Back from the visit to a toy brand that sells only through its own web shop. They want a bat-winged mini quadcopter in a protective cage, with a camera and a two-stick hand remote, for indoor flying from age eight. They plan 100,000 sets a year.

Most of their returns are broken blades, cracked guards and toys that arrive flat or damaged. So:

- Blades and cage must be replaceable at home without tools.
- Nothing may be able to start in the parcel, and a flat battery should not end the afternoon.
- The craft should survive a 1 m drop onto a hard floor.

Their mailing tray is fixed. The craft gets 165 × 160 × 60 mm and the remote 120 × 70 × 50 mm, sticks included. Craft and remote with dry cells should weigh 114 g.

Flying:

- Six minutes of hover per charge, at about 11 W.
- Full lift at least 1.5 times the flying weight.
- Control out to 50 m.
- Nose and tail must be told apart in a dim room.

The camera records 720p to a standard microSD card (15 × 11 × 1 mm) that a child can take out. Charging uses the brand's own USB lead, which serves one 3.7 V lithium cell. The remote takes AAA cells (10.5 × 44.5 mm), reachable only with a tool. Toy rules EN 71 and EN 62115 apply.

The shelf price is €49, which leaves us about €15 ex works, electronics included.

On our side it is the usual toy-trade set-up: press shop, tool room, moulding, machining, die casting, printing and painting, board assembly, and regular suppliers for wire goods, motors, cells, modules and packaging.

# The design

## What six minutes and 114 g ask for

Hover at 11 W from 3.7 V takes 11 / 3.7 = 3.0 A. Six minutes of that is 0.30 Ah, so the cell is a 300 mAh pouch of 17 × 30 × 7 mm. It is rated 30 C, or 9 A.

I estimate 56 g for the craft ready to fly. Lift of 1.5 times that is 84 g, or 21 g a rotor. A 1 m drop brings 0.056 × 9.81 × 1 = 0.55 J. Crashes and hands load the plastic far more than flight does.

## Four choices that set the layout

| Choice | Taken | Alternative | Why it loses |
|---|---|---|---|
| Rotor position | Under the wing, shafts down | Above the wing | The wing reaches 53 mm from the centre line and each disc spans 8 to 62 mm, so the wake would strike the wing. Separate legs would be needed too |
| Guard | One clip-on cage, also the landing gear | Four separate rings | Each ring would have to resist twisting on its own pod, and there would be four parts to lose |
| Drive | Brushed coreless motors, direct | Brushless motors | Six transistors a motor make 24, against four. The €15 decides |
| Power | Slide-in pack | Fixed cell with a charging socket | The craft would wait while it charges, and would need a switch that can be knocked on in the parcel |

The cage is 2 × (35 + 34.6 + 0.8) = 140.8 mm wide and 2 × (38.5 + 34.6 + 0.8) = 147.8 mm long. The canopy's rear hoop is the highest point, at 53 mm.

## Lift from a 7 mm motor

The propellers are 54 mm across, with two blades. Neighbouring discs stay 16 mm apart and the tips pass the cage's ribs by about 5 mm.

The motor runs free at 48,000 rpm on 3.7 V and has 0.84 ohm. With the cell at 3.5 V and 1.6 A flowing, it turns at 48,000 × (3.5 − 1.6 × 0.84) / 3.7 = 28,000 rpm. Its constant is 3.7 V / 5,027 rad/s = 0.74 mN m/A, so 1.6 A gives 1.18 mN m, of which about 1.1 reaches the blades. I estimate 24 g of lift a rotor there, or 4 × 24 / 56 = 1.7 times the weight. Hover needs about 0.55 mN m, inside the 0.7 rating. Full throttle is above the rating and is for bursts.

Four motors take 6.4 A. Lamps, camera and board bring that to 6.6 A, under the 9 A of cell and plug. A stalled motor would draw 4.4 A, so each has a shunt by which the controller holds it to 2 A.

There is no gearing and no added bearing. The hub is pressed on the 1 mm shaft, which bottoms in it and leaves 0.5 mm under the pod. The 7.0 mm can is pressed into a slotted 6.92 mm seat, and an open ring in the upper shell stops it from rising.

## A pack that a child can pull

The pack slides in from behind, under the flight board. Its plug mates on the last few millimetres, so fitting it is the switch. It travels in the parcel beside the craft, and a second one comes in every set, since with one alone the craft would wait while it charges. A pack measures 41 × 21 × 17 mm. Beside the craft the tray leaves 160 − 140.8 = 19 mm over a length of 165 mm, so the two lie there end to end in 82 mm, with room for longer holders. Two catch arms should let go at 5 to 8 N on the pull tab, and the plug's grip adds to that. The cell's room is 8 mm high, which leaves the 7 mm pouch space to swell.

## Camera and lamps

The lens looks out of the chin under the nose. The recorder leans 12° so that the card passes beside the cage's keel on its way out, and the card stands 1.6 mm proud for a fingertip. White lamps sit in front and red ones behind.

## A remote built from its face down

Both sticks are bought two-axis modules on one board. A moulded dome closes each gate at every tilt, and the aluminium tip's stem meets the gate at 25°. Loose key caps rest on tactile switches, whose own springs return them. Signs for speed and channels light up through a smoked panel.

Two AAA cells lie in series behind a screwed door. Their springs have a rate of 80,000 × 0.5⁴ / (8 × 4.7³ × 3) = 2.0 N/mm. Squeezed from 6.7 to 4.1 mm, they press with 5.2 N.

## Pieces at 100,000 sets

This volume pays for a steel mould for every plastic piece. To hold tool cost, nearly everything opens in a straight line; only the lens opening needs a slide.

| Pieces | Material | Process and what it asks |
|---|---|---|
| Upper and lower shell | ABS | Injection moulded; 0.9 mm basic wall, draft, parting on the curved seam |
| Canopy, face panel, lamp lens | PC | Injection moulded in polished tools |
| Cage | PP | Injection moulded; stepped parting, a hot drop at each collar |
| Propellers, two of each hand | PA6 | Injection moulded; blades thin from 1.1 mm at the hub to 0.65 mm, with a 0.2 mm trailing edge |
| Battery holder and lid | ABS | Injection moulded, then welded together |
| Remote housings, door, keys, stick domes | ABS | Injection moulded; top keys lie in the seam, so no slides |
| Flight board, radio board | FR4, 0.6 and 0.8 mm | Etched and reflowed, through-hole pins soldered after; four and two layers |
| Stick tips | Aluminium 5052-H32 | Cold headed and knurled; the top is turned bright |
| Cell contacts | Steel DC01, 0.3 mm | Stamped, nickel plated |
| Cell springs | Spring steel, 0.5 mm wire | Coiled, nickel plated |
| Sensor foam | Foam | Die cut |

We buy motors, the flight cell with its protection board, camera, card, lamps, stick modules, switches, connectors, screws and dry cells.

## Leads without soldering in the shell

The motor leads are 0.8 mm and the lamp leads 0.5 mm. They are pressed into a comb in each wing horn and end in keyed plugs at the board. The motor plugs carry 2.5 A against the 2 A limit. In the remote, the cells' leads lie in a loop, so that the rear housing can rest beside the front one while the plug goes in.

## Building and mending

1. Press the motors into the lower shell; add lamps and camera.
2. Screw down the flight board and plug in the leads.
3. Close the upper shell with ten screws from below; glue the canopy on.
4. Push the cage up the pods, then press on the propellers. Add card and pack.
5. Lay lens and keys in the remote's face, then screw in the board with its sticks. Plug in the cells' leads and close the rear. Add cells, door and panel. For the parcel, the packs and the dry cells are left out. The packs lie beside the craft. The dry cells lie one on the other beside the remote, where the tray leaves 120 − 106 = 14 mm for their 10.5 mm.

At home, propellers pull off first and the cage follows. The cage cannot come off past fitted propellers.

## Check against the brief

| Target | Verdict |
|---|---|
| Craft 165 × 160 × 60 mm | Met: 148 × 141 × 53 |
| Remote 120 × 70 × 50 mm | Met: 106 × 60 × 42 over keys and sticks |
| 114 g with dry cells | Missed: estimated 56 + 52 + 23 = 131 g, and the second pack adds 7.4 g to the set, plus its holder and lid. Question to the brand: can the set be this heavy, or somewhat heavier with the changes below? |
| Six minutes at 11 W | Missed by the sum: it uses the whole 300 mAh, and at 10 C a cell gives less than its rating. Before release it needs a larger cell in a longer holder, for which the open bay has room behind. Size and mass have to be worked out for the craft with finger guards, and then tested in flight |
| Lift 1.5 times weight | To be tested: 1.7 estimated at 56 g, which the larger cell and finger guards will lower |
| 50 m control | To be tested |
| Nose and tail told apart | To be tested: white and red lamps, but they shine down and may be hard to see from above. They end 0.7 mm inside their bosses, so they first need light pipes to the wing's edge |
| 720p to a removable microSD | Met: 720p module, push-push socket for the 15 × 11 × 1 mm card |
| Cannot start in the parcel; quick return to flight | Parcel met: packs and dry cells travel outside craft and remote. Return to flight open: every set gets a second pack to change to, but two give 12 minutes at most, so the charging time has to be worked out. Both packs must be charged before flying |
| Brand's USB lead | To be tested: it suits the one 3.7 V cell, but its end must fit the pack's plug. The brand must tell us its connector and charging current |
| Tool-free blades and cage | Met in layout without finger guards; pull forces to be tested, and the change of blades again once guards are fitted |
| 1 m drop | To be tested, once the pack has a firmer catch |
| AAA cells behind a tool | Met: screwed door over a 22.2 × 11 mm bay, for two 10.5 mm cells side by side |
| EN 71, EN 62115 | Not met as drawn: finger guards and stall firmware must come first, then the tests |
| 100,000 a year | Not shown: moulded, stamped and headed pieces suit it, but cavities and cycle times have to be worked out, as for 400,000 propellers |
| €15 ex works | Not costed; brushed motors, straight-pull moulds and bought modules serve it, but the second pack takes money from it. The parts list must be priced before we order tools |

**What stays open**

- The excess mass lies largely in the shells, whose basic wall is already the thinnest that our tools fill. The brand's answer on it isn't in yet.
- The wing shades the rotors' intake, which may cost lift, so thrust has to be measured with the shells on.
- A tail-first fall stopped within 10 mm is about 100 g. The 7.4 g of cell, protection board and plug alone then pull with 7 N, and the holder and lid add to that, so the pack may slide out. That cuts the power, but the craft should survive the fall whole: the pack needs a catch that holds until a finger frees it.

**What I do not accept**

The cage keeps walls off the blades, but its openings admit a finger. Before release it needs tested guards that keep a child's finger out and still let a propeller be changed by hand; they cost mass and lift. The stall stop matters too: a motor that stands still for 0.2 s stops all four. Its firmware is still to be written. The model does not show these changes yet: it still has the 300 mAh cell in its shorter holder, the catch that a pull undoes, only one pack, no light pipes and no finger guards.

design.py (build123d, millimetres) builds the pieces and their assembly, and ends with product, the parts list, where each made piece names the folder of its shop programs. Its other words: bodies: what moves as one, the first standing still; joins: how the copies of a body hold; joints: a tree, each at 0 in the pose drawn; holds_by: the pair that keeps a setting, or hand, or load; stops: copies that meet at the end of a range; cables: drawn only; order: each copy with the way it comes from, and how far; show: about six seconds of the product at work; yearly: how many are made in a year; spec: the ratings, loads, sizes and flows of such a product; drives: what moves each axis; tools: tool points with their payload; balances: it walks, flies, swims or balances. Part 1 of 3:

FILE: design.py
"""Bat-wing micro quadcopter in its propeller cage, hovering above its two-stick remote."""

import functools
import math
from bisect import bisect
from itertools import accumulate

from build123d import *


# ---------------------------------------------------------------- craft: z = 0 under the cage's rim, nose toward -y
HOVER = 88  # the rim above the floor
ROTOR_X, ROTOR_Y = 35, 38.5
CORNERS = [(-1, -1), (1, -1), (1, 1), (-1, 1)]  # front left, front right, rear right, rear left
WALL = 0.9  # the thinnest that fills
LEVEL_WALL = 0.2  # the share by which the lower shell is thicker where it lies level
FITTING_T = 1.15  # ribs, floors and walls inside the lower shell
SEAM_Z, SEAM_Y, SEAM_R = 37.6, -4, 400  # the shells meet on a curve, so that nose and tips droop
SKIRT = 0.3  # each skin runs so far past the seam before it is trimmed
LIP_IN, LIP_W, LIP_PLAY = 0.48, 0.38, 0.06  # the stepped seam: the lip's distance from the outside, its width and its play
LIP_H, LIP_RUNS = 0.4, [[(0.67, 0.96)], [(0.6, 0.955)], [(0.04, 0.33), (0.67, 0.96)]]  # the shares of leading, trailing and outer edge between which it runs

# Wing in plan, right half: from the centre line to the tips, and round the outside from tip to tip
FRONT_TIP, REAR_TIP = (31.2, -50.5), (31.2, 48)
RIBS = [  # where each rib leaves the leading edge, where it meets the trailing edge, and how far it bows outward
    ((0, -25), (0, 46), 0), ((4.5, -24.3), (3.2, 43), 0.01), ((9.5, -21), (7.5, 38), 0.02), ((14.5, -15.6), (12.5, 35.8), 0.04),
    ((20.3, -13.1), (17, 37), 0.08), ((26, -14), (20.7, 35.2), 0.17), ((30, -18.3), (24.3, 33.4), 0.33), ((30.9, -25), (27.2, 34.8), 0.52),
    ((29.3, -33), (28.5, 39), 0.7), ((28.8, -41.8), (29.3, 43.5), 0.86), (FRONT_TIP, REAR_TIP, 1)]
OUTER = [FRONT_TIP, (40.8, -42), (48.6, -26.5), (53.1, -2), (49, 22.5), (41.2, 40), REAR_TIP]
WING_EDGE = 1.4  # height of each shell at the outer edge
WING_TOP = [(0, 4.6), (17, 4.5), (32, 3.4), (45, 2.2), (54, 1.4)]  # x, height above the seam
WING_UNDER = [(0, 5.6), (22, 5.5), (33, 4.9), (43, 3.3), (54, 1.4)]  # x, depth below the seam
BELLY = [(0, 9.3), (8.5, 9.1), (12, 7.3), (17, 4.4), (22, 1.2), (27, 0), (54, 0)]  # x, further depth of the belly
BELLY_END = (24, 43)  # it rises to the tail between these

# Fuselage rows: y, left, crest, right, height from the seam
HUMP = [(-19, -3, 0, 3, 3), (-16, -9.5, 0, 9.5, 6), (-10, -15.3, 0, 15.3, 8.1), (-3, -18.7, 0, 18.7, 9.3), (4, -19.6, 0, 19.6, 9.7), (12, -19, 0, 19, 9.6),
        (20, -16.6, 0, 16.6, 8.8), (28, -11.8, 0, 11.8, 7), (36, -5.5, 0, 5.5, 4.8), (42.5, -1.5, 0, 1.5, 2.2)]
EAR_PLAN = [(-47.5, 7.2, 7.6, 8), (-46.6, 5.7, 7.6, 8.8), (-44, 3.3, 7.6, 9.6), (-39, 1.6, 7.6, 10.1), (-32, 1.4, 7.6, 10.4), (-24, 1.5, 7.6, 10.8), (-16, 1.5, 7.6, 11.5), (-7, 2.5, 7.6, 11.5)]
EAR_TOP = [0.5, 1.5, 2.9, 4.3, 5.5, 6.4, 6.8, 5.6]
EAR_UNDER = [0.8, 3, 6.2, 8.5, 10.2, 11.2, 11.6, 10.5]
NOSE_Y, NOSE_HALF = -42.6, 6.8
NOSE_SIDE = [(NOSE_Y, 36.8), (-40.9, 38), (-26, 42.3), (-15, 44.2), (-8, 44.2)]  # y, z along its top
CHIN_Z, CHIN_HALF, CHIN_LEAN, CHIN_RAKE, CHIN_EDGE, CHIN_END = 22.5, 3.9, 14, 7, 1.7, -3
FIN_X, FIN_T = 9.4, 1.5
FIN_SIDE = [(1, 44), (1.6, 47.4), (15, 49.2), (18, 48.7), (20.5, 42)]  # y, z

CANOPY_AT, CANOPY_TILT = (0, -26.5, 41.3), 7
CANOPY = [(0, 0.9, 0.7), (1, 2, 1.7), (4, 3.7, 3.7), (9, 5.7, 6.1), (15, 7, 7.7), (21, 7.1, 8.5), (27, 6.7, 8.3), (33, 5.3, 6.2), (38, 3, 2.9), (40, 0.9, 0.7)]  # along, half width, height
HOOPS, HOOP_W, HOOP_H = (15, 25.5), 1.4, 0.45
SILL_W, SILL_H, CANOPY_WALL = 0.45, 1.2, 1.0

# Motors and pods
MOTOR_D, MOTOR_L, MOTOR_SHAFT, MOTOR_E, MOTOR_NOSE = 7, 20, 1.0, 5, 2.5  # coreless motor 7 x 20
POD_Z, POD_R, ROOT_Z, ROOT_R = 12.8, (4.75, 4.95), 30, 5.75
MOTOR_Z = POD_Z + FITTING_T
CAP_D, CAP_DEPTH = 6, 0.5  # the brush cap lies inside the rim of the can
POD_BORE, POD_SEAT, POD_MOUTH = 6.92, (2.5, 4.7), 8.8  # the 7 mm can is pressed into this slotted seat, which is straight so far and grips so far, and the upper shell centres its other end
WINDOW_W, WINDOW_Z, WINDOW_SPLAY, WINDOW_TURN = 2.6, 22.8, 18, 13  # turned outward from straight ahead
CATCH_W, CATCH_Z, CATCH_X = 1.8, 18.75, 4.42  # slots that take the collars' barbs, in two flats

# Inside the shells
SCREW_D, SCREW_L, PILOT, BOSS_D = 1.4, 4, 1.1, 3.2
HORN_SCREW, NOSE_SCREW = (33.6, 29), (6.8, -37.2)  # one beside each motor, and one in each ear
WING_SCREWS = [(sx * HORN_SCREW[0], sy * HORN_SCREW[1]) for sx, sy in CORNERS] + [(s * x, y) for x, y in ((38, -12), (15, 30)) for s in (-1, 1)]
SHELL_SCREWS = WING_SCREWS + [(s * NOSE_SCREW[0], NOSE_SCREW[1]) for s in (-1, 1)]
SCREW_DEPTH = 2.7  # the heads bear so far below the seam and end under the skin
LEAD_X, LEAD_TURN, COMB_Y, MOTOR_LEAD, LAMP_LEAD = 37.4, 17, 23.5, 0.8, 0.5  # each motor's leads leave it at that angle and are pressed into a comb
LAMP_X, LAMP_Y, LAMP_BOSS_D, LAMP_BOSS_DEPTH = 40.3, 31, 4.2, 4.3  # a short boss under the wing beside each pod
LAMP_DEPTH, LAMP_D = 1.6, 1.8  # the lamp in it
LENS_D, LENS_Z, LENS_Y = 2.7, 26.7, -40.3
RECORDER_Y, RECORDER_L, RECORDER_Z, RECORDER_T, RECORDER_LEAN = -26.4, 15.6, (1.9, 15.5), 0.8, 12  # it leans, so that the card passes the keel
CARD_W, CARD_L, CARD_T, CARD_X, CARD_NOTCH, CARD_PLAY = 11, 15, 1, 1, (5.9, 7.2), 0.25  # microSD
CARD_PROUD = 1.6  # under the chin, for a fingertip to push it through the latch's 1.2 of travel
BAY_HALF, BAY_Z, BAY_Y, BAY_RAMP = 10.1, 24.2, (-10.3, 23.5), (4.2, 1.4)  # the ramp's length and rise, at the mouth
ROOF_END = 39.5  # the mouth's roof ends before it runs out into the seam
CELL_T, CELL_W, CELL_Y, CELL_TAB = 7, 17, (-4.5, 25.5), 3.5  # pouch cell 701730
CELL_ROOM_W, CELL_ROOM_H = 17.6, 8  # takes a cell 0.5 too wide, and one 0.2 too thick on 0.1 of tape that has swollen by a tenth
HOLDER_Y, HOLDER_NECK, HOLDER_EDGE, HOLDER_PLAY = (-8.5, 26.9), (7.7, -2.2), 1.2, 0.2  # the neck's half width and end; the chamfer round the floor
HOLDER_WALL, LID_T = 1.05, 1
HOLDER_HALF, HOLDER_TOP = CELL_ROOM_W / 2 + HOLDER_WALL, BAY_Z + HOLDER_WALL + CELL_ROOM_H
ROOF_Z = HOLDER_TOP + LID_T + HOLDER_PLAY
TAB_W, TAB_T, TAB_Z, TAB_RIBS = 14, 1.2, 17.8, (-5, 0, 5)  # the pull tab hangs 4.3 under the belly
ARM_TIP, ARM_H, ARM_BARB, ARM_BARB_H, ARM_RAMP = -13.6, 3.4, 0.5, 3, 40  # the holder's two catch arms let go at a pull of 5 to 8 N (friction 0.35 to 0.6)
BOARD_Z, BOARD_T = ROOF_Z + 0.1, 0.6
BOARD_OUTLINE = [(9.5, -17), (11, -13), (18, -8.6), (18, 19.5), (16, 21.5)]
BOARD_SCREWS = [(s * 14.5, 5.2) for s in (-1, 1)]
SOCKET_Y, SOCKET_W, SOCKET_H, SOCKET_L, SOCKET_PITCH = -16.5, 6.2, 6.3, 7.6, 2.5  # two-pole battery connector with 1 mm banana contacts
PLUG_W, PLUG_H, PLUG_L, PLUG_RIM, PLUG_DROP = 4.6, 3, 6.85, 0.7, 3.8  # its nose, its flange's rim, and its axis under the board
PLUG_FLANGE, PLUG_Y = 1, HOLDER_Y[0] + HOLDER_WALL  # the flange lies behind the holder's front wall
SOCKET_PINS = [(s * SOCKET_PITCH / 2, SOCKET_Y + 1.35) for s in (1, -1)]  # plus, minus
# Side-entry connectors: pitch, poles, width, depth and height of the socket, and how far the plug stands out. PicoBlade 53048 with 51021, and SH with SHR
POWER_PAIR, LAMP_PAIR, CAMERA_PAIR = (1.25, 2, 4.25, 5.5, 3.5, 1), (1, 2, 4, 4.25, 2.9, 2), (1, 3, 5, 4.25, 2.9, 2)
POWER_PIN_BACK, PAIR_DEPTH = 4.45, 3  # behind the mouth: the PicoBlade's pins, and the end of each plug
MOUTH_X, MOTOR_MOUTH, LAMP_MOUTH, CAMERA_MOUTH = 17.2, 10.8, 5.2, (5.9, -16.2)  # motors and lamps plug in on both sides of a board screw
AERIAL_PAD = (-13, 20.1)
BATTERY_HOLE, POWER_HOLE, AERIAL_HOLE = 1.2, 0.5, 0.6
BAROMETER_AT, FOAM_T = (6.8, 7.4), 3.5
FOAM_OUTLINE = [(1.5, 1.05), (1.5, 0), (3, 0), (3, 3), (-3, 3), (-3, 0), (-1.5, 0), (-1.5, 1.05)]  # a bridge over the barometer

# Cage
RIM_R, RIM_W, RIM_H, RIM_LIFT = 34.6, 1.6, 1.1, 1.4  # radius about each rotor; the waists are lifted
WAIST_X, WAIST_Y = 59.6, 66.2
RIB_TURN, RIB_R, RIB_Z, RIB_N, RIB_W, RIB_T = (22, 24.3), 33.7, 28.5, 2.4, (2.5, 2.1), 1.5  # inner face: a quarter ellipse with a fuller shoulder
RIB_BLEND = 1.3  # into collar and rim
KEEL_W, KEEL_H, KEEL_ARCH = 1.6, 1.6, 3.5
FORK = [(0, 39), (0.6, 45), (2.8, 52), (6.3, 59.5), (10.8, 67)]
COLLAR_R, COLLAR_WIDEST, COLLAR_Z, TONGUE_Z, TONGUE_W, COLLAR_PLAY = 6.05, 28.45, 24, 18.6, 3.2, 0.1
BARB_W, BARB_X, BARB_RAMP = 1.5, 4.12, 40  # it catches 0.35 deep, and its ramp lets a collar off at a pull of about 10 N

# Propellers, of natural nylon, which is see-through at this thickness
BLADE = [(1, 3.4, 28, 1.1), (4, 5.4, 26, 0.8), (8, 7, 22, 0.7), (13, 7.3, 17, 0.65), (19, 6.4, 13, 0.65), (23.5, 5.3, 11, 0.65), (26.9, 4.2, 10, 0.65)]  # the thinnest that fills
BLADE_CAMBER, BLADE_NOSE, BLADE_TAIL, BLADE_EDGE = 0.04, 1, 1.6, 0.2  # a cambered plate: its rise as a share of the chord, the lengths of its nose and tail, and its trailing edge
HUB_Z, HUB_D, HUB_L, BLADE_Z, BLADE_RISE, HUB_BORE = 12.3, 3.9, 6.5, -3, 0.025, 0.97
BLADE_TURNS = [-48, 50, -39, 39]
MOTOR_LEADS = [("red", "blue"), ("white", "black")]  # plus and minus of the motors for propellers A and B

# ---------------------------------------------------------------- remote: x across, y up its face, z = 0 on the face panel
REMOTE_X, REMOTE_Y, REMOTE_LEAN, REMOTE_WALL = 3.1, -3.2, 15, WALL
REMOTE_TOP, REMOTE_BOTTOM, REMOTE_HALF = 29, -29.4, 52.9
REMOTE_SIDE = [(13, 28.95), (25, 28.7), (36.5, 28.05), (43.6, 26.1), (48.2, 22.1), (50.8, 15.5), (52.3, 4.5), (52.9, -8), (52.9, -17.5), (51.6, -23.3), (47, -26.5), (36, -28), (18, -29.1)]
PANEL_TOP, PANEL_BOTTOM, PANEL_T = 25.7, -15.2, 1.0
PANEL_SIDE = [(14, 25.65), (27, 25.45), (35.5, 25.1), (41.3, 23.2), (44.3, 17.6), (44.9, 9), (44, -0.7), (41.2, -7.5), (35, -12), (24, -14.1), (12, -15)]
SHOULDER_X, SHOULDER_Y = 5.2, 2.0  # how far the rounded edge draws the face in
SHOULDER = [(0, 0, 0), (0.2, 0.015, 0.04), (0.38, 0.05, 0.09), (0.54, 0.115, 0.17), (0.68, 0.22, 0.28), (0.8, 0.365, 0.425), (0.9, 0.56, 0.6), (0.965, 0.78, 0.8), (1, 1, 1)]  # shares of the height and of those two
REMOTE_SEAM, REMOTE_BACK, BACK_TAPER, BACK_EDGE = -13.2, -33, REMOTE_LEAN, 4  # depths, and the taper of the wall on which it rests
REMOTE_LIP_H, REMOTE_LIP_RUNS = 1.2, (33, (-13, 5))  # the rear's lip stands inside the front's wall between the screws: so far each way on the lower wall, and from y to y on the sides
RIB_HALF = 0.45  # half the thickness of the housings' ribs at their tips
GROOVE_RIBS, GUSSET_X = ((-28, 0, 28), -4), 14  # front ribs behind the lip, by x on the lower wall and y on the sides; rear gussets from the cell bay to the lower wall
SIGN_R, SIGN_D, SIGN_FIRST, SIGN_STEP, SIGN_COUNT = 18.6, 3.8, 48, 16.3, 4  # back-lit signs for speed and channels, on an arc round each stick
SIGN_LAMP_R = 14.2  # their lamps on the board
REMOTE_SCREW_D, CASE_SCREW_L, RADIO_SCREW_L, REMOTE_PILOT, REMOTE_BOSS_D = 2, 8, 6, 1.6, 4.2
CASE_SCREWS = [(s * 42.3, y) for y in (9, -17) for s in (-1, 1)]
RADIO_SCREWS = [(s * x, y) for x, y in ((21, 22.2), (14.6, -7.2)) for s in (-1, 1)]
RADIO_TOP, RADIO_T, RADIO_HALF, RADIO_Y, RADIO_CORNER = -17.2, 0.8, 38.6, (-9.9, 25.2), 2
PIN_HOLE, BRACKET_HOLE = 1.0, 1.3

STICK_X, STICK_Y, STICK_Z, STICK_TILT = 27.2, 2, -11.7, 25  # the pivot
WELL_R, WELL_FLOOR_R, MOUND_R, GATE_W, GATE_R = 12.6, 11.3, 14.3, 15.2, 6
DOME_R, DOME_WALL, DOME_ANGLE = 12.85, 1.0, 68  # it closes the gate at every tilt
DOME_HUB_D, DOME_HUB_Z, DOME_BORE = 5.7, 4.4, 3.45
TIP_D, TIP_Z, TIP_H, TIP_HEAD, TIP_TEETH = 8.9, 8.6, 12.2, 3.2, 30
STEM_D, STEM_KNURL, STEM_TEETH = 3.5, 3.7, 22  # the stem meets the gate at full tilt; its sharp knurl cuts into the dome
TIP_PROFILE = [(STEM_D / 2 - 0.3, 0), (STEM_D / 2, 0.3), (STEM_D / 2, TIP_H - TIP_HEAD - 1.2), (TIP_D / 2, TIP_H - TIP_HEAD), (TIP_D / 2, TIP_H - 0.3), (TIP_D / 2 - 0.3, TIP_H)]
TIP_TOOTH = (0.22, 0.44)  # depth and width of the knurls' grooves
GIMBAL_W, GIMBAL_TOP, LEVER_D, LEVER_L, LEVER_FLAT = 13, 3.8, 3, 7.5, 1  # two-axis stick module
GIMBAL_LEGS = [(x, y) for x in (-5.9, 5.9) for y in (-5, 5)]
GIMBAL_PINS = [(8.6, k * 2.5) for k in (-1, 0, 1)] + [(k * 2.5, -8.6) for k in (-1, 0, 1)]
STICK_TURNS = {-1: -90, 1: 0}  # both modules have their potentiometers outward and down

KEY_PLAY, KEY_PROUD, KEY_FLANGE, KEY_TRAVEL = 0.2, 0.5, 0.7, 0.25
KEY_STOP, KEY_FLOAT = -PANEL_T - REMOTE_WALL, 0.3  # the inner face that keeps the keys in, and their flanges' play under it, so that none presses its switch
POWER_Y, POWER_SIZE = 12.8, (7.8, 5.2)
PITCH_TRIM_STEP, PITCH_TRIM_SIZE, ROLL_TRIM_STEP, ROLL_TRIM_SIZE = 6.7, (10, 3.7), 8.7, (8.9, 4.7)
MODE_X, MODE_Y, MODE_D = 6.7, -4.6, 9.3
FACE_KEYS = {  # piece, place, turn of the key, turn of its switch
    "power": ("Power key", (0, POWER_Y), 0, 0), "trim forward": ("Pitch trim key", (0, POWER_Y + PITCH_TRIM_STEP), 0, 0), "trim back": ("Pitch trim key", (0, POWER_Y - PITCH_TRIM_STEP), 180, 0),
    "trim left": ("Roll trim key", (-ROLL_TRIM_STEP, POWER_Y), 90, 90), "trim right": ("Roll trim key", (ROLL_TRIM_STEP, POWER_Y), -90, 90),
    "three channel": ("Mode key", (-MODE_X, MODE_Y), 0, 0), "four channel": ("Mode key", (MODE_X, MODE_Y), 0, 0)}
TOP_KEYS = {"speed": (-33, 25.9), "photo": (-14.7, 26.6), "video": (14.7, 26.6), "flip": (33, 25.9)}  # x, and y of the inner face that stops it
TOP_KEY_SIZE, TOP_KEY_H, TOP_KEY_CROWN, BEZEL_H = (9.6, 5), 4.3, 22, 3
TOP_RIB_X = 2.3  # a pair of ribs stops each top key and the lens
LAMP_LENS_D, LAMP_LENS_Y = 3.5, (26.6, 30.2)
LENS_FLANGE, PRISM_W, PILOT_LAMP_Y = (2.9, 2.3, 1.2), 2.4, 24  # half length, half width and thickness of its flange; its prism lies over the lamp
SWITCH_W, SWITCH_BODY, SWITCH_H, BUTTON_D = 6, 3.5, 13, 3.5  # tactile switch 6 x 6
SWITCH_LEGS = [(x, y) for x in (-3.9, 3.9) for y in (-2.25, 2.25)]
SIDE_SWITCH_H = 4.3  # the right-angle one, over its button
FACE_BUTTON, TOP_BUTTON = RADIO_TOP + SWITCH_H, -KEY_FLOAT - 1  # where the keys lie on the buttons
FACE_CORES, TOP_CORES = [(0, 1.6, KEY_PROUD - 2.1)], [(s * 2.2, 2.6, TOP_KEY_H - 1.3) for s in (-1, 1)]  # x, diameter and end of the holes that keep the keys from sinking
SIDE_CONTACTS, SIDE_LEGS = ([(s * half, z) for s in (-1, 1)] for half, z in ((2.25, 1.15), (3.5, -1.35)))  # PTS645V: the bracket's legs stand 2.5 behind the contacts

AAA_D, AAA_L, AAA_PITCH, AAA_Y = 10.3, 44.3, 11, -7  # AAA cell
AAA_FLOOR, DOOR_T = -21, 1.0
AAA_Z = AAA_FLOOR - AAA_D / 2 - 0.1
AAA_HALF_W, AAA_END = 11.1, 25
CONTACT_T, CONTACT_W, CONTACT_H, CONTACT_TAB, CONTACT_SLOT = 0.3, 8.2, 10.4, (2, 2), 8.8
CONTACT_BARB, CONTACT_BARB_Y = 0.38, (1.2, 3)  # a tooth on each edge bites into the slot
DIMPLE_D, DIMPLE_H, DIMPLE_Y = 2, 1, AAA_FLOOR - AAA_Z  # meets a cell's plus, or centres a spring
SPRING_D, SPRING_WIRE, SPRING_COILS, SPRING_FREE = 5.2, 0.5, 3, 6.7  # presses with 3 to 6 N on cells from 43.5 to 44.5 long
SPRING_L = 2 * (AAA_END - CONTACT_T) - DIMPLE_H - AAA_L
DOOR_X, DOOR_HALF_W, DOOR_SCREW_X, DOOR_SLIDE, TONGUE_HALF = (-29.2, 33.8), 12.3, 29.8, 1.8, 5
DOOR_CUP_D, DOOR_CUP_DEPTH = 6.4, 1.8  # sinks the screw's head
DOOR_SCREW_L, DOOR_NECK_D, DOOR_THREAD_L = 8, 1.3, 3.5  # captive screw: its thread cuts its way through the door once, and then hangs behind it
SUPPLY_MOUTH = (19.5, 12)  # the socket for the cells' leads, behind the board
STICK_PROP = (23, 32)  # x to x: the rib that carries the board under each stick
SOUNDER_AT, SOUND_HOLES = (0, 14), (1.5, 3)  # behind the board; the size and spacing of its holes
RADIO_AERIAL_PAD = (-24.4, 9.9)


# ---------------------------------------------------------------- the craft's skin
def seam(y):
    return SEAM_Z - (y - SEAM_Y) ** 2 / (2 * SEAM_R)


def side_of_seam(way):
    """All that lies above (1) or below (-1) the seam."""
    reach = 110
    joints = [-reach, *range(SEAM_Y - 42, 45, 12), reach]
    with BuildPart() as side:
        with BuildSketch(Plane.YZ):
            with BuildLine():
                for start, end in zip(joints, joints[1:]):
                    ThreePointArc(*[(y, seam(y)) for y in (start, (start + end) / 2, end)])
                Polyline((reach, seam(reach)), (reach, SEAM_Z + way * reach), (-reach, SEAM_Z + way * reach), (-reach, seam(-reach)))
            make_face()
        extrude(amount=reach, both=True)
    return side.part.solid()


def table(rows, x, column=1):
    """The value at x on a smooth curve through the rows, which never overshoots them."""
    xs, ys = [r[0] for r in rows], [r[column] for r in rows]
    rates = [(ys[k + 1] - ys[k]) / (xs[k + 1] - xs[k]) for k in range(len(xs) - 1)]
    slopes = [rates[0], *(2 * p * q / (p + q) if p * q > 0 else 0 for p, q in zip(rates, rates[1:])), rates[-1]]
    k = min(max(bisect(xs, x) - 1, 0), len(rates) - 1)
    h = xs[k + 1] - xs[k]
    t = (x - xs[k]) / h
    return (1 + 2 * t) * (1 - t) ** 2 * ys[k] + t * (1 - t) ** 2 * h * slopes[k] + t * t * (3 - 2 * t) * ys[k + 1] + t * t * (t - 1) * h * slopes[k + 1]


def fade(x, start, end):
    """1 before start, 0 after end, and an S between."""
    t = min(max((x - start) / (end - start), 0), 1)
    return 1 - t * t * (3 - 2 * t)


def wing_height(x, y, way):
    """How far the wing's top (1) or underside (-1) stands from the seam, before its edges are rounded."""
    thinning = 1 - 0.8 * ((y - SEAM_Y) / 52) ** 2
    height = WING_EDGE + (table(WING_TOP if way > 0 else WING_UNDER, abs(x)) - WING_EDGE) * thinning
    if way < 0:
        height += table(BELLY, abs(x)) * fade(y, *BELLY_END) * (1 + 0.06 * fade(y, 22, 0))
    return height


def wing_outline(inset):
    """Leading and trailing edge from tip to tip, and outer edge of the right half, set in by inset."""
    tips = [Vector(x + 0.7 * inset, y - math.copysign(1.9 * inset, y)) for x, y in (FRONT_TIP, REAR_TIP)]
    edges = []
    for points, turn in (([r[0] for r in RIBS], 1), ([r[1] for r in RIBS], -1), (OUTER, 1)):
        points = [Vector(p) for p in points]
        before = [Vector(-points[1].X, points[1].Y), *points]
        moved = [p + (b - a).normalized().rotate(Axis.Z, 90 * turn) * inset for p, a, b in zip(points, before, points[1:])]
        if len(edges) < 2:
            half = [*moved, tips[turn < 0]]
            whole = [Vector(-p.X, p.Y) for p in half[:0:-1]] + half
            edges.append(Edge.make_spline(whole, parameters=list(range(len(whole)))))
        else:
            edges.append(Edge.make_spline([tips[0], *moved[1:], tips[1]]))
    return edges


@functools.cache
def wing(way, inset):
    """The wing's top or underside as one solid: ribs that bow from the leading to the trailing edge, rounded off at all edges."""
    leading, trailing, outer = wing_outline(inset)
    spans, chords, last = 30, 30, len(RIBS) - 1
    closing = [(1 - math.cos(math.pi * j / chords)) / 2 for j in range(chords + 1)]
    along = [0.98 * c + 0.02 * j / chords for j, c in enumerate(closing)]
    bows = [outer.position_at(v) - (outer @ 0) * (1 - v) - (outer @ 1) * v for v in along]
    skirt, ribs = SKIRT + inset / 3, []
    for i in range(spans + 1):
        spread = math.sin(math.pi * i / spans / 2)
        u = last * (0.98 * spread + 0.02 * i / spans)
        (a, a_way), (b, b_way) = ((Vector(e.geom_adaptor().Value(last + u)), Vector(e.geom_adaptor().DN(last + u, 1)).normalized()) for e in (leading, trailing))
        bowed = table([(k, r[2]) for k, r in enumerate(RIBS)], u)
        plan = [a * (1 - v) + b * v + bow * bowed for v, bow in zip(along, bows)]
        front = ((plan[1] - a) / along[1]).cross(a_way).length
        back = ((plan[-2] - b) / along[1]).cross(b_way).length
        rib = []
        for p, c in zip(plan, closing):
            slope = [wing_height(p.X + dx, p.Y + dy, way) - wing_height(p.X - dx, p.Y - dy, way) for dx, dy in ((0.5, 0), (0, 0.5))]
            height = wing_height(p.X, p.Y, way) - inset * math.hypot(1, *slope) * (1 + (way < 0) * LEVEL_WALL * (fade(p.X, 7, 11) + fade(p.X, 31, 36) - fade(p.X, 21, 26))) + skirt
            for distance, radius in [(front * c * (1 + 3 * c), (0.85 if way > 0 else 1.05) * height), (back * (1 - c) * (4 - 3 * c), 0.7 * height), (40 * (1 - spread), 0.45 * height)]:
                height *= math.sqrt(math.tanh(2 * max(distance, 0) / radius))
            rib.append(Vector(p.X, p.Y, seam(p.Y) + way * (height - skirt)))
        ribs.append(rib)
    ribs = [[Vector(-p.X, p.Y, p.Z) for p in rib] for rib in ribs[:0:-1]] + ribs
    face = Shell.make_loft([Wire([Edge.make_spline(rib, parameters=list(range(chords + 1)))]) for rib in ribs]).face()
    return Solid.extrude(face, Vector(0, 0, -way * 25))


def arch(y, left, crest, right, base, height, n):
    """A section across y: an arch on its base line. n: 2 an ellipse, less a ridge, more a full shoulder."""
    fine = []
    for k in range(201):
        c, s = math.cos(k * math.pi / 200), math.sin(k * math.pi / 200)
        rise = abs(s) ** (2 / n) if 0 < k < 200 else 0
        half = right - crest if c > 0 else left - crest
        fine.append(Vector(crest + half * (1 - 0.05 * rise) * abs(c) ** (2 / n), y, base + height * rise))
    points = []
    for part in (fine[:101], fine[100:]):
        run = [0, *accumulate((b - a).length for a, b in zip(part, part[1:]))]
        spots = [(bisect(run, s := run[-1] * k / 7) - 1, s) for k in range(7)]
        points += [part[i] + (part[i + 1] - part[i]) * ((s - run[i]) / (run[i + 1] - run[i])) for i, s in spots]
    return Edge.make_spline([*points, fine[-1]], parameters=list(range(15)))


def hull(rows, way, inset, n, base=seam, count=20):
    """A smooth body along y through rows (y, left, crest, right, height); with an inset, the room inside it."""
    first, last = rows[0][0], rows[-1][0]
    sizes = []
    for k in range(201):
        y = first + (last - first) * k / 200
        left, crest, right, height = (table(rows, y, c) for c in (1, 2, 3, 4))
        grow = [inset * math.hypot(1, (table(rows, y + 0.1, c) - table(rows, y - 0.1, c)) / 0.2) for c in (1, 3, 4)]
        sizes.append((y, left + grow[0], crest, right - grow[1], height - grow[2] * (1.2 if n < 2 else 1)))
    sizes = [s for s in sizes if not inset or min(s[2] - s[1], s[3] - s[2], s[4]) > 0.6 and first + inset < s[0] < last - inset]
    run = [0, *accumulate(math.dist(a, b) for a, b in zip(sizes, sizes[1:]))]
    wires = []
    for k in range(count):
        i = min(bisect(run, s := run[-1] * k / (count - 1)) - 1, len(run) - 2)
        y, left, crest, right, height = (a + (b - a) * (s - run[i]) / (run[i + 1] - run[i]) for a, b in zip(sizes[i], sizes[i + 1]))
        skirt = (2.5 if n > 1.9 else 1.8) * SKIRT + inset / 2
        top = arch(y, left, crest, right, base(y) - way * skirt, way * (height + skirt), n)
        wires.append(Wire([top, Edge.make_line(top @ 1, top @ 0)]))
    return Solid.make_loft(wires)


def ears(way, inset):
    ear = hull([(*plan, h) for plan, h in zip(EAR_PLAN, EAR_TOP if way > 0 else EAR_UNDER)], way, inset, 1.55 if way > 0 else 2.5)
    return [ear, ear.mirror(Plane.YZ)]


def nose(inset):
    """The faceted wedge between the ears."""
    with BuildPart() as wedge:
        with BuildSketch(Plane.YZ):
            Polygon((NOSE_Y - 0.1, 33), (NOSE_SIDE[-1][0], 33), *NOSE_SIDE[::-1], align=None)
            if inset:
                offset(amount=-inset, kind=Kind.INTERSECTION)
        extrude(amount=NOSE_HALF - 0.6 * inset, both=True)
    return wedge.part.solid()


def chin(inset):
    """The keel under the nose that holds the camera."""
    top, low = SEAM_Z + 2, CHIN_Z + 1.1 * inset
    with BuildPart() as keel:
        for z in (low, top):
            half = CHIN_HALF + (z - CHIN_Z) * math.tan(math.radians(CHIN_LEAN)) - inset
            front = NOSE_Y + (seam(NOSE_Y) - z) * math.tan(math.radians(CHIN_RAKE)) + inset
            with BuildSketch(Plane.XY.offset(z)):
                Polygon((-half, front), (half, front), (half, CHIN_END - inset), (-half, CHIN_END - inset), align=None)
        loft(ruled=True)
        fillet(keel.edges().filter_by(lambda e: e.center().Z < top - 1), CHIN_EDGE - inset)
    return keel.part.solid()


def fins():
    foot, tip = min(z for y, z in FIN_SIDE), max(z for y, z in FIN_SIDE)
    with BuildPart() as fin:
        with BuildSketch(Plane.YZ.offset(FIN_X)):
            Polygon(*FIN_SIDE[::-1], align=None)
            fillet(vertices().filter_by(lambda v: v.Y > FIN_SIDE[0][1] + 1), 1.2)
        extrude(amount=FIN_T, both=True)
        with BuildSketch(Plane.XZ):
            with BuildLine():
                for s in (-1, 1):
                    ThreePointArc((FIN_X + s * 0.6 * FIN_T, foot - 1), (FIN_X + s * 0.5 * FIN_T, tip - 3.2), (FIN_X + s * 0.42, tip - 0.3))
                ThreePointArc((FIN_X - 0.42, tip - 0.3), (FIN_X, tip + 0.05), (FIN_X + 0.42, tip - 0.3))
                Line((FIN_X - 0.6 * FIN_T, foot - 1), (FIN_X + 0.6 * FIN_T, foot - 1))
            make_face()
        extrude(amount=-30, mode=Mode.INTERSECT)
    return [fin.part.solid(), fin.part.solid().mirror(Plane.YZ)]


@functools.cache
def skin(way, inset=0.0):
    """The outer body of the upper (1) or lower (-1) shell, or the room inside it, reaching past the seam."""
    body = wing(way, inset)
    for piece in [hull(HUMP, 1, inset, 2.35), *ears(1, 1.25 * inset), nose(1.15 * inset)] if way > 0 else [*ears(-1, 1.1 * inset), chin(1.1 * inset)]:
        body = body.fuse(piece)
    return body


# ---------------------------------------------------------------- the craft's pieces
def post(x, y, z0, z1, d, draft=1.0):
    """A round post from z0, where it is d across, growing by its draft toward z1."""
    grown = d + 2 * abs(z1 - z0) * math.tan(math.radians(draft))
    plane = Plane((x, y, z0), x_dir=(1, 0, 0), z_dir=(0, 0, z1 - z0))
    return Solid.make_cone(d / 2, grown / 2, abs(z1 - z0), plane) if draft else Solid.make_cylinder(d / 2, abs(z1 - z0), plane)


def block(x0, x1, y0, y1, z0, z1, draft=0.0):
    """A box that is x0 to x1 by y0 to y1 at z0, and grows by its draft toward z1."""
    grow = abs(z1 - z0) * math.tan(math.radians(draft))
    (x0, x1), (y0, y1) = sorted((x0, x1)), sorted((y0, y1))
    if not draft:
        return Solid.make_box(x1 - x0, y1 - y0, abs(z1 - z0), Plane((x0, y0, min(z0, z1))))
    return tapered((z0, x0, x1, y0, y1), (z1, x0 - grow, x1 + grow, y0 - grow, y1 + grow))


def tapered(*rows):
    """A solid through level rectangles (z, x0, x1, y0, y1)."""
    with BuildPart() as body:
        for z, x0, x1, y0, y1 in rows:
            with BuildSketch(Plane.XY.offset(z)), Locations(((x0 + x1) / 2, (y0 + y1) / 2)):
                Rectangle(abs(x1 - x0), abs(y1 - y0))
        loft(ruled=True)
    return body.part.solid()


def turned(*profile):
    """A solid of revolution about z from (radius, z) corners."""
    with BuildPart() as round_part:
        with BuildSketch(Plane.XZ):
            with BuildLine():
                Polyline(*profile, close=True)
            make_face()
        revolve(axis=Axis.Z)
    return round_part.part.solid()


def pod_place(sx, sy):
    """On a rotor's axis, with y through the pod's windows and x through the collar's tongues."""
    return Location((sx * ROTOR_X, sy * ROTOR_Y, 0), (0, 0, -sx * sy * WINDOW_TURN))


def pod_radius(z):
    return POD_R[0] + (POD_R[1] - POD_R[0]) * (z - POD_Z) / (ROOT_Z - POD_Z)


def pod_window():
    """A splayed slot that runs up the pod from its foot to a round end."""
    foot, centre = POD_Z - 1, WINDOW_Z - WINDOW_W / 2
    with BuildPart() as slot:
        for out in (0, 2.5):
            half = WINDOW_W / 2 + out * math.tan(math.radians(WINDOW_SPLAY))
            with BuildSketch(Plane.XZ.offset(MOTOR_D / 2 - 0.4 + out)):
                with BuildLine():
                    Polyline((-half, centre), (-half - 0.15, foot), (half + 0.15, foot), (half, centre))
                    ThreePointArc((half, centre), (0, centre + half), (-half, centre))
                make_face()
        loft(ruled=True)
    return slot.part.solid()


def canopy_plan(grow):
    """The canopy's outline on its base."""
    along = [0.6, 2.4, 5.5, 10, 16, 22, 28, 33, 37, 39.4]
    right = [(table(CANOPY, y) + grow, y + grow * (y - 20) / 30) for y in along]
    return Face(Wire([Edge.make_spline([(0, -0.4 - grow), *right, (0, 40.4 + grow), *[(-x, y) for x, y in right[::-1]]], periodic=True)]))


def cockpit(grow, z0, z1, flare):
    """The canopy's outline, grown, as a tapering plug in the craft's frame."""
    plug = Solid.make_loft([canopy_plan(g).outer_wire().moved(Pos(0, 0, z)) for g, z in ((grow, z0), (grow + flare, z1))], ruled=True)
    return plug.moved(Location(CANOPY_AT, (CANOPY_TILT, 0, 0)))


def seam_lips(rebate=False):
    """The lips that stand on the lower shell's rim, or the rebates for them in the upper shell's. The middle of the outer edge is too thin for one.."""
    play, lips = LIP_PLAY * rebate, []
    near, far, top = LIP_IN - play, LIP_IN + LIP_W + 7 * play, LIP_H + play
    section = [(near - 0.02, -0.1 - play), (far + 0.02, -0.1 - play), (far, top), (near + 0.02, top)]
    for edge, runs, turn in zip(wing_outline(0.0), LIP_RUNS, (90, -90, 90)):
        for start, end in runs:
            start, end, wires = start - 5 * play / edge.length, end + 5 * play / edge.length, []
            for k in range(25):
                at, inward = edge.position_at(t := start + (end - start) * k / 24), edge.tangent_at(t).rotate(Axis.Z, turn)
                wires.append(Wire.make_polygon([at + inward * inset + Vector(0, 0, seam(at.Y) + z) for inset, z in section]))
            lips.append(Solid.make_loft(wires))
    tail = [] if rebate else [block(-3.8, 3.8, ROOF_END - 1.6, ROOF_END - 0.1, seam(ROOF_END) + LIP_H + 0.1, seam(ROOF_END) - 0.1, 2)]  # on the end of the roof
    return lips + [lip.mirror(Plane.YZ) for lip in lips] + tail


@functools.cache
def upper_outside():
    with BuildPart() as outside:
        add(skin(1))
        add(fins())
        add(side_of_seam(-1), mode=Mode.SUBTRACT)
        add(cockpit(SILL_W + 0.1, 0, 6, 0.8), mode=Mode.SUBTRACT)  # well for the canopy
    return outside.part.solid()


@functools.cache
def upper_room():
    return skin(1, WALL).cut(cockpit(SILL_W + 0.8, -WALL, 6, 1.0)).fuse(*seam_lips(rebate=True))


@functools.cache
def upper_posts():
    """Screw bosses, and the open rings that centre the motors' ends, keep them from rising and let their leads out. A web ties each ring to its screw.."""
    roof = lambda x, y: seam(y) + wing_height(x, y, 1) - WALL / 2
    boss = lambda x, y, top: post(x, y, seam(y) - SCREW_DEPTH + WALL, top, BOSS_D)
    foot, top, radius = MOTOR_Z + MOTOR_L - CAP_DEPTH + 0.15, SEAM_Z + 4, CAP_D / 2 - 0.04
    ring = turned((0, foot), (radius - 0.25, foot), (radius, foot + 0.25), (radius + 0.14, top), (0, top))
    gap = tapered((foot - 0.1, -1.6, 1.6, -CAP_D, 0), (foot + 0.6, -1.25, 1.25, -CAP_D, 0), (top, -1.15, 1.15, -CAP_D, 0))
    with BuildPart() as posts:
        for sx, sy in CORNERS:
            place = Location((sx * ROTOR_X, sy * ROTOR_Y, 0), (0, 0, 90 - 90 * sy + sx * sy * LEAD_TURN))
            x, y = sx * HORN_SCREW[0], sy * HORN_SCREW[1]
            web = block(x - 0.5, x + 0.5, y + sy, sy * (ROTOR_Y - 2), seam(y) - 0.8, top, 0.6)
            add(ring.moved(place).fuse(web).cut(post(0, 0, top, foot, CAP_D - 2.1).moved(place), gap.moved(place)) & wing(1, 0.0).moved(Pos(0, 0, -WALL / 2)))
        add([boss(x, y, roof(x, y)) for x, y in WING_SCREWS])
        x, y = NOSE_SCREW
        in_ear = boss(x, y, top) & ears(1, 0.6 * WALL)[0].fuse(block(x - 2, x + 2, y - 2, y + 2, ROOT_Z, seam(y)))
        add([in_ear, in_ear.mirror(Plane.YZ)])
        add([post(x, y, roof(x, y) - 0.5, seam(y) - SCREW_DEPTH, PILOT - 0.05, 0.6) for x, y in SHELL_SCREWS], mode=Mode.SUBTRACT)
    return posts.part


def make_upper_shell():
    with BuildPart() as shell:
        add(upper_outside())
        add(upper_room(), mode=Mode.SUBTRACT)
        add(upper_posts())
    return shell.part


@functools.cache
def lower_outside():
    pod = turned((0, POD_Z), (POD_R[0], POD_Z), (POD_R[1], ROOT_Z), (ROOT_R, ROOT_Z), (ROOT_R + 0.15, SEAM_Z + 1), (0, SEAM_Z + 1))
    pod = pod.fillet(0.8, [pod.edges().filter_by(GeomType.CIRCLE).sort_by(Axis.Z)[0]])
    window = pod_window()
    flat = block(CATCH_X + 0.16, ROOT_R - 0.5, -2.5, 2.5, ROOT_Z, POD_Z - 1, 0.52)
    pod = pod.cut(window, window.rotate(Axis.Z, 180), flat, flat.rotate(Axis.Z, 180), post(0, 0, MOTOR_Z + 0.5, POD_Z - 1, MOTOR_NOSE + 1))
    with BuildPart() as outside:
        add(skin(-1))
        add([pod.moved(pod_place(*corner)) for corner in CORNERS])
        add([post(sx * LAMP_X, sy * LAMP_Y, seam(sy * LAMP_Y) - LAMP_BOSS_DEPTH, SEAM_Z, LAMP_BOSS_D - 0.1) for sx, sy in CORNERS])
        add(side_of_seam(1), mode=Mode.SUBTRACT)
        cuts = [post(x, y, seam(y) - SCREW_DEPTH, 25, 3.0) for x, y in SHELL_SCREWS]  # screw wells
        cuts.append(block(-BAY_HALF, BAY_HALF, BAY_Y[1], 50, ROOF_Z, 20, 0.6))  # mouth of the battery bay
        cuts.append(block(-BAY_HALF + 1, BAY_HALF - 1, ROOF_END, 50, SEAM_Z, ROOF_Z - 1, 1))
        cuts.append(block(CARD_X - 1, CARD_X + 0.8, RECORDER_Y - CARD_W / 2 - 0.3, RECORDER_Y + CARD_W / 2 + 0.3, CHIN_Z + WALL + 0.3, CHIN_Z - 1, 1))  # card slot
        add(cuts, mode=Mode.SUBTRACT)
    return outside.part.solid()


def recorder_place():
    """On the card's axis where it leaves the chin, with z into the craft."""
    return Location((CARD_X, RECORDER_Y, CHIN_Z), (0, -RECORDER_LEAN, 0))


def lead_comb(sx, sy):
    """A rib across a horn, with a slot for the motor's leads and one for the lamp's.."""
    y, top = sy * COMB_Y, seam(sy * COMB_Y) - 0.15
    slots = [tapered(*[(top + z, sx * (x - half), sx * (x + half), y - 1, y + 1) for z, half in ((-1.2, d - 0.02), (-0.35, d), (0.1, d + 0.35))]) for x, d in ((LEAD_X, MOTOR_LEAD), (LAMP_X, LAMP_LEAD))]
    return block(sx * (LEAD_X - 2.3), sx * (LAMP_X + 2), y - FITTING_T / 2, y + FITTING_T / 2, top, ROOT_Z, 0.6).cut(*slots)


def lower_fittings():
    """What stands inside the lower shell.."""
    fittings = [lead_comb(*corner) for corner in CORNERS]
    for x, y in SHELL_SCREWS:
        floor = seam(y) - SCREW_DEPTH + WALL
        fittings.append(post(x, y, floor + 0.8, 24, BOSS_D + 1.7, 0.6).cut(post(x, y, floor, floor + 1, BOSS_D + 0.15, 6)))
    fittings += [post(sx * LAMP_X, sy * LAMP_Y, seam(sy * LAMP_Y) - LAMP_DEPTH, 30, LAMP_BOSS_D - 0.4) for sx, sy in CORNERS]
    fittings += [post(x, y, BOARD_Z, 20, BOSS_D - 0.2, 0.6).cut(post(x, y, BOARD_Z - SCREW_L - 3.5, BOARD_Z + 1, PILOT - 0.12, 0.6)) for x, y in BOARD_SCREWS]
    for s in (-1, 1):
        fittings.append(block(s * BAY_HALF, s * (BAY_HALF + FITTING_T), BAY_Y[0], BAY_Y[1] + 1, BOARD_Z, 21, 0.55))  # bay walls, which carry the board
        fittings.append(block(s * 5.9, s * 6.8, -1, BAY_Y[1] - 0.4, BAY_Z, 21, 1))  # rails
    fittings.append(block(-BAY_HALF - 1, BAY_HALF + 1, BAY_Y[1] + 0.5, 50, ROOF_Z + FITTING_T, 21, 0.6))  # walls and roof of the mouth
    front = -CARD_T / 2 - CARD_PLAY
    back = front - RECORDER_T - 0.05
    (toe_x, toe_z), heel, (head_x, head_z) = (((p := (recorder_place() * Pos(x, 0, z)).position).X, p.Z) for x, z in ((front + 0.05, RECORDER_Z[0]), (back, RECORDER_Z[0]), (back, 8)))
    for y in (RECORDER_Y + s * (RECORDER_L / 2 - 0.2) for s in (-1, 1)):  # ribs on which the recorder's edges lie
        with BuildPart() as rib:
            with BuildSketch(Plane.XZ.offset(-y)):
                Polygon((-5, CHIN_Z), (toe_x + 2, CHIN_Z), (toe_x + 1, toe_z + 1.5), (toe_x + 0.1, toe_z + 1.5), (toe_x, toe_z), heel, (head_x, head_z), (head_x - 1, head_z), (-5, 26), align=None)
            extrude(amount=1, both=True)
            add(block(-6, 6, y - FITTING_T / 2, y + FITTING_T / 2, 31, CHIN_Z - 1, 0.7), mode=Mode.INTERSECT)
        fittings.append(rib.part.solid())
    fittings.append(block(-1.5, 1.5, LENS_Y + 1.8, LENS_Y + 4.6, LENS_Z - 3, CHIN_Z, 1))  # seat of the camera head
    return fittings


def bay_ramp():
    """Cut from belly and rails at the mouth: it lifts a holder that is offered too low.."""
    (length, rise), end = BAY_RAMP, BAY_Y[1] + 0.1
    with BuildPart() as ramp:
        with BuildSketch(Plane.YZ):
            Polygon((end - length, BAY_Z + 0.05), (end, BAY_Z - rise), (end, BAY_Z + 0.05), align=None)
        extrude(amount=HOLDER_HALF - HOLDER_EDGE, both=True)
    return ramp.part.solid()


@functools.cache
def lower_room():
    top = SEAM_Z + 3
    seat, free = (MOTOR_Z + length for length in POD_SEAT)
    bore = turned((0, MOTOR_Z), (POD_BORE / 2, MOTOR_Z), (POD_BORE / 2, seat), (MOTOR_D / 2, free), (MOTOR_D / 2 + 0.4, ROOT_Z + 0.4), (POD_MOUTH / 2, ROOT_Z + 1), (POD_MOUTH / 2 + 0.1, top), (0, top))
    bore = bore.fuse(block(-CATCH_X - 0.15, CATCH_X + 0.15, -CATCH_W / 2, CATCH_W / 2, CATCH_Z, top, 0.55))
    with BuildPart() as room:
        add(skin(-1, WALL))
        add(lower_fittings(), mode=Mode.SUBTRACT)
        pins = [bore.moved(pod_place(*corner)) for corner in CORNERS]
        pins += [post(x, y, seam(y) - SCREW_DEPTH - 0.5, SEAM_Z, SCREW_D + 0.2, 0) for x, y in SHELL_SCREWS]
        pins += [post(sx * LAMP_X, sy * LAMP_Y, seam(sy * LAMP_Y) - LAMP_BOSS_DEPTH - 0.5, SEAM_Z, LAMP_D + 0.1, 0) for sx, sy in CORNERS]
        add([*pins, bay_ramp()])
    return room.part.solid()


def lens_pin(reach):
    return Solid.make_cylinder(LENS_D / 2, reach, Plane((0, LENS_Y + 0.5, LENS_Z), z_dir=(0, -1, 0)))


def make_lower_shell():
    with BuildPart() as shell:
        add(lower_outside())
        add(lower_room(), mode=Mode.SUBTRACT)
        add(lens_pin(5), mode=Mode.SUBTRACT)
        add(seam_lips())
    return shell.part


def canopy_bubble(inset):
    return hull([(y, -half, 0, half, height) for y, half, height in CANOPY], 1, inset, 2.1, base=lambda y: 0)


@functools.cache
def canopy_outside():
    with BuildPart() as outside:
        add(canopy_bubble(0))
        for y in HOOPS:
            arches = []
            for along, proud in ((-HOOP_W / 2, -0.25), (-HOOP_W / 4, HOOP_H), (HOOP_W / 4, HOOP_H), (HOOP_W / 2, -0.25)):
                half = table(CANOPY, y) + proud - 0.08
                top = arch(y + along, -half, 0, half, -0.4, table(CANOPY, y + along, 2) + proud + 0.4, 2.1)
                arches.append(Wire([top, Edge.make_line(top @ 1, top @ 0)]))
            add(Solid.make_loft(arches, ruled=True))
        add(Solid.make_loft([canopy_plan(g).outer_wire().moved(Pos(0, 0, z)) for g, z in ((SILL_W + 0.02, -0.2), (SILL_W - 0.2, SILL_H))], ruled=True))
        split(bisect_by=Plane.XY)
    return outside.part.solid()


def make_canopy():
    with BuildPart() as canopy:
        add(canopy_outside())
        add(canopy_bubble(CANOPY_WALL), mode=Mode.SUBTRACT)
    return canopy.part


def cage_level(x, y):
    """Height of the middle of the rim and the keel."""
    middle = fade(abs(x), 0, 30)
    return RIM_H / 2 + RIM_LIFT * (middle + fade(abs(y), 0, 34) * (1 - middle)) + KEEL_ARCH * fade(abs(x), 6, 32) * fade(abs(y), 34, 70)


def rod(plan, width, below, above):
    """A rod of rounded section through (x, y, heading) stations, on the cage's level."""
    wires = []
    for x, y, heading in plan:
        across = Vector(-math.sin(heading), math.cos(heading))
        ring = []
        for k in range(12):
            c, s = math.sin(k * math.pi / 6), -math.cos(k * math.pi / 6)
            side, rise = math.copysign(abs(c) ** 0.8, c), math.copysign(abs(s) ** 0.8, s)
            p = Vector(x, y) + across * (side * width / 2)
            ring.append(Vector(p.X, p.Y, cage_level(p.X, p.Y) + rise * (above if s > 0 else below)))
        wires.append(Wire([Edge.make_spline(ring, periodic=True, parameters=list(range(13)))]))
    return Solid.make_loft(wires)


def stations(path, count):
    return [((p := path.position_at(k / count)).X, p.Y, math.atan2((t := path.tangent_at(k / count)).Y, t.X)) for k in range(count + 1)]

def rim_path():
    """A quarter of the rim: from the side waist round the lobe to the waist at the end."""
    centre, touches = Vector(ROTOR_X, ROTOR_Y), []
    for out, beside, way in ((WAIST_X - ROTOR_X, ROTOR_Y, (1, -1)), (WAIST_Y - ROTOR_Y, ROTOR_X, (-1, 1))):
        radius = (out**2 + beside**2 - RIM_R**2) / (2 * (RIM_R - out))
        toward = Vector(out + radius, -beside) if way[0] > 0 else Vector(-beside, out + radius)
        touches.append(centre + toward.normalized() * RIM_R)
    return Wire([Edge.make_tangent_arc((WAIST_X, 0), (0, 1), touches[0]), Edge.make_three_point_arc(touches[0], centre + Vector(1, 1).normalized() * RIM_R, touches[1]),
                 Edge.make_tangent_arc((0, WAIST_Y), (1, 0), touches[1])])


def rib_curve(grow=0.0):
    """The ribs' inner face as (radius, z), from the rim to the collar."""
    points = []
    for k in range(15):
        a = math.radians(1 + 82.5 * (k / 14) ** 1.12)
        z = (RIB_Z + grow) * math.sin(a) ** (2 / RIB_N)
        points.append(((RIB_R + grow) * math.cos(a) ** (2 / RIB_N) - 0.045 * z * (1 - z / RIB_Z), z))
    return points


def rib_places():
    return [Location((sx * ROTOR_X, sy * ROTOR_Y, 0), (0, 0, math.degrees(math.atan2(sy * math.sin(a), sx * math.cos(a)))))
            for sx, sy in CORNERS for a in (math.radians(-RIB_TURN[0]), math.radians(90 + RIB_TURN[1]))]


def rib():
    path = Edge.make_spline([(r, 0, z) for r, z in rib_curve()])
    wires = []
    for k in range(15):
        t = k / 14
        p, out, half = path.position_at(t), path.tangent_at(t).cross(Vector(0, -1, 0)), (RIB_W[0] + (RIB_W[1] - RIB_W[0]) * t) / 2
        out = out if out.X + out.Z > 0 else -out
        corners = [(half, 0), (half - 0.15, 0.7 * RIB_T), (half - 0.55, RIB_T)]
        wires.append(Wire.make_polygon([p + Vector(0, y, 0) + out * h for y, h in corners + [(-y, h) for y, h in corners[::-1]]]))
    return Solid.make_loft(wires)


def rib_blends():
    """Hollow webs under a rib at its collar, and on both sides of its foot."""
    top, wall, half, foot = RIB_Z - 0.05, COLLAR_R - 0.2, RIB_W[0] / 2 - 0.35, RIM_H - 0.3
    with BuildPart() as webs:
        for plane, corners, width in [(Plane.XZ, [(wall, top, 1, -1)], RIB_W[1] - 0.4), (Plane.YZ.offset(RIM_R - 0.1), [(s * half, foot, s, 1) for s in (-1, 1)], RIM_W - 0.7)]:
            with BuildSketch(plane):
                for u, v, du, dv in corners:
                    with BuildLine():
                        ends = [(u + 1.5 * du * RIB_BLEND, v), (u, v + 1.5 * dv * RIB_BLEND)]
                        Polyline(ends[0], (u - 0.1 * du, v - 0.1 * dv), ends[1])
                        ThreePointArc(ends[0], (u + 0.55 * du * RIB_BLEND, v + 0.55 * dv * RIB_BLEND), ends[1])
                    make_face()
            extrude(amount=width / 2, both=True)
    return webs.part.solids()


def collar_bore(z0):
    return turned((0, z0), (pod_radius(z0) + COLLAR_PLAY, z0), (pod_radius(ROOT_Z + 2) + 1.7 * COLLAR_PLAY, ROOT_Z + 2), (0, ROOT_Z + 2))


def barb_crest():
    return TONGUE_Z + (CATCH_X + 0.2 - BARB_X) / math.tan(math.radians(BARB_RAMP))


def collar():
    """A ring with two springy tongues. The barbs at their ends drop into the pod's slots, and are ramped both ways."""
    face, crest = pod_radius(CATCH_Z) + COLLAR_PLAY, barb_crest()
    with BuildPart() as ring:
        add(turned((0, TONGUE_Z), (COLLAR_R - 0.3, TONGUE_Z), (COLLAR_R, COLLAR_WIDEST), (COLLAR_R - 0.05, ROOT_Z - 0.3), (COLLAR_R - 0.3, ROOT_Z), (0, ROOT_Z)))
        add(collar_bore(TONGUE_Z - 1), mode=Mode.SUBTRACT)
        with BuildSketch(Plane.YZ) as arches:
            Polygon((TONGUE_W / 2 - 0.3, TONGUE_Z - 1), (9, TONGUE_Z - 1), (9, COLLAR_Z), (TONGUE_W / 2 + 1.2, COLLAR_Z), align=None)
            fillet(arches.vertices().group_by(Axis.Y)[-1].sort_by(Axis.X)[0], 2.2)
            mirror(about=Plane.YZ)
        extrude(amount=8, both=True, mode=Mode.SUBTRACT)
        with BuildSketch(Plane.XZ):
            Polygon((face + 0.3, TONGUE_Z), (face + 0.3, crest + 2.2), (BARB_X, crest + 0.2), (BARB_X, crest), (CATCH_X + 0.2, TONGUE_Z), align=None)
            mirror(about=Plane.YZ)
        extrude(amount=BARB_W / 2, both=True)
    return ring.part.solid()


def make_cage():
    quarter = stations(rim_path(), 30)
    half = [(x, -y, math.pi - h) for x, y, h in quarter[:0:-1]] + quarter
    rim = rod(half, RIM_W, RIM_H / 2, RIM_H / 2)
    fork = stations(Edge.make_spline([(0, FORK[0][1] - 6), *FORK]), 12)[3:]
    arm = rod(fork, KEEL_W - 0.1, RIM_H / 2 - 0.12, KEEL_H - RIM_H / 2 + 0.05)
    keel = rod([(0, y, math.pi / 2) for y in range(-45, 46, 6)], KEEL_W + 0.1, RIM_H / 2, KEEL_H - RIM_H / 2 + 0.15)
    with BuildPart() as cage:
        add([rim, rim.rotate(Axis.Z, 180), keel])
        add([arm, arm.rotate(Axis.Z, 180)])
        add([arm.mirror(Plane.YZ), arm.mirror(Plane.XZ)])
        add([rib().moved(place) for place in rib_places()])
        add([collar().moved(pod_place(*corner)) for corner in CORNERS])
        add([web.moved(place) for web in rib_blends() for place in rib_places()])
    return cage.part


def blade_rows():
    """Radius, chord, pitch angle in radians, thickness and height of the blade's sections."""
    radii = [1, 3, 5.3, 7.8, 10.5, 13.3, 16, 18.7, 21.2, 23.3, 25.2, BLADE[-1][0]]
    return [(r, table(BLADE, r), math.radians(table(BLADE, r, 2)), table(BLADE, r, 3), BLADE_Z + BLADE_RISE * r) for r in radii]


def blade_point(row, hand, share, side=0):
    """A point on a section's camber line, or on its upper (1) or lower (-1) face, at a share of the chord from the leading edge."""
    r, chord, angle, thick, z = row
    nose, tail = max(1 - share * chord / BLADE_NOSE, 0), max(1 - (1 - share) * chord / BLADE_TAIL, 0)
    bevel = (thick - BLADE_EDGE) * tail**2  # off the upper face
    half = side and (thick * math.sqrt(1 - nose**2) - bevel) / 2
    along, up = (0.5 - share) * chord, 4 * BLADE_CAMBER * chord * share * (1 - share) - bevel / 2 + side * half
    return Vector(r, hand * (along * math.cos(angle) - up * math.sin(angle)), z + along * math.sin(angle) + up * math.cos(angle))


def propeller(hand):
    """hand 1 lifts when it turns anticlockwise seen from above. The hub's top is z = 0."""
    wires = []
    for row in blade_rows():
        faces = Edge.make_spline([blade_point(row, hand, math.sin(k * math.pi / 18) ** 2 / math.sin(8 * math.pi / 18) ** 2, math.copysign(1, k)) for k in range(-8, 9)], parameters=list(range(17)))
        wires.append(Wire([faces, Edge.make_line(faces @ 1, faces @ 0)]))
    blade = Solid.make_loft(wires)
    with BuildPart() as prop:
        with BuildSketch(Plane.XZ):
            with BuildLine():
                Polyline((0.55, -HUB_L), (0, -HUB_L), (0, 0), (HUB_D / 2 - 0.3, 0), (HUB_D / 2, BLADE_Z + 1.5), (HUB_D / 2, BLADE_Z - 1.4))
                ThreePointArc((HUB_D / 2, BLADE_Z - 1.4), (1.5, 0.95 - HUB_L), (0.55, -HUB_L))
            make_face()
        revolve(axis=Axis.Z)
        add([blade, blade.rotate(Axis.Z, 180)])
        add(hub_pin(), mode=Mode.SUBTRACT)
    return prop.part


def hub_pin():
    """Press fit on the motor's 1 mm shaft, which bottoms in it.."""
    depth = HUB_Z - (MOTOR_Z - MOTOR_E)
    return turned((0, -depth), (HUB_BORE / 2, -depth), (HUB_BORE / 2, -0.3), (HUB_BORE / 2 + 0.3, 0), (HUB_BORE / 2 + 0.3, 1), (0, 1))


def make_propeller_a():
    return propeller(1)


def make_propeller_b():
    return propeller(-1)


def make_motor_can():
    with BuildPart() as can:
        add(post(0, 0, 0, -MOTOR_L, MOTOR_D, 0))
        fillet(can.edges().group_by(Axis.Z)[-1], 0.4)
        add(post(0, 0, 0, 0.5, MOTOR_NOSE, 0))  # front bearing
        add(post(0, 0, -MOTOR_L, CAP_DEPTH - MOTOR_L, CAP_D, 0), mode=Mode.SUBTRACT)
        add(post(0, 0, 0.5, 2.9 - MOTOR_L, MOTOR_SHAFT + 0.06, 0), mode=Mode.SUBTRACT)
    return can.part


def make_motor_shaft():
    with BuildPart() as shaft:
        add(post(0, 0, MOTOR_E, 3 - MOTOR_L, MOTOR_SHAFT, 0))
        chamfer(shaft.edges().group_by(Axis.Z)[-1], 0.1)
    return shaft.part


def holder_body(*rows):
    """The holder's outline, narrowed to a neck in front, through rows (z, grow)."""
    (front, rear), (neck, shoulder) = HOLDER_Y, HOLDER_NECK
    with BuildPart() as body:
        for z, grow in rows:
            right = [(neck + grow, front - grow), (neck + grow, shoulder - grow), (HOLDER_HALF + grow, shoulder - grow), (HOLDER_HALF + grow, rear + grow)]
            with BuildSketch(Plane.XY.offset(z)):
                Polygon(*right, *[(-x, y) for x, y in right[::-1]], align=None)
        loft(ruled=True)
    return body.part.solid()
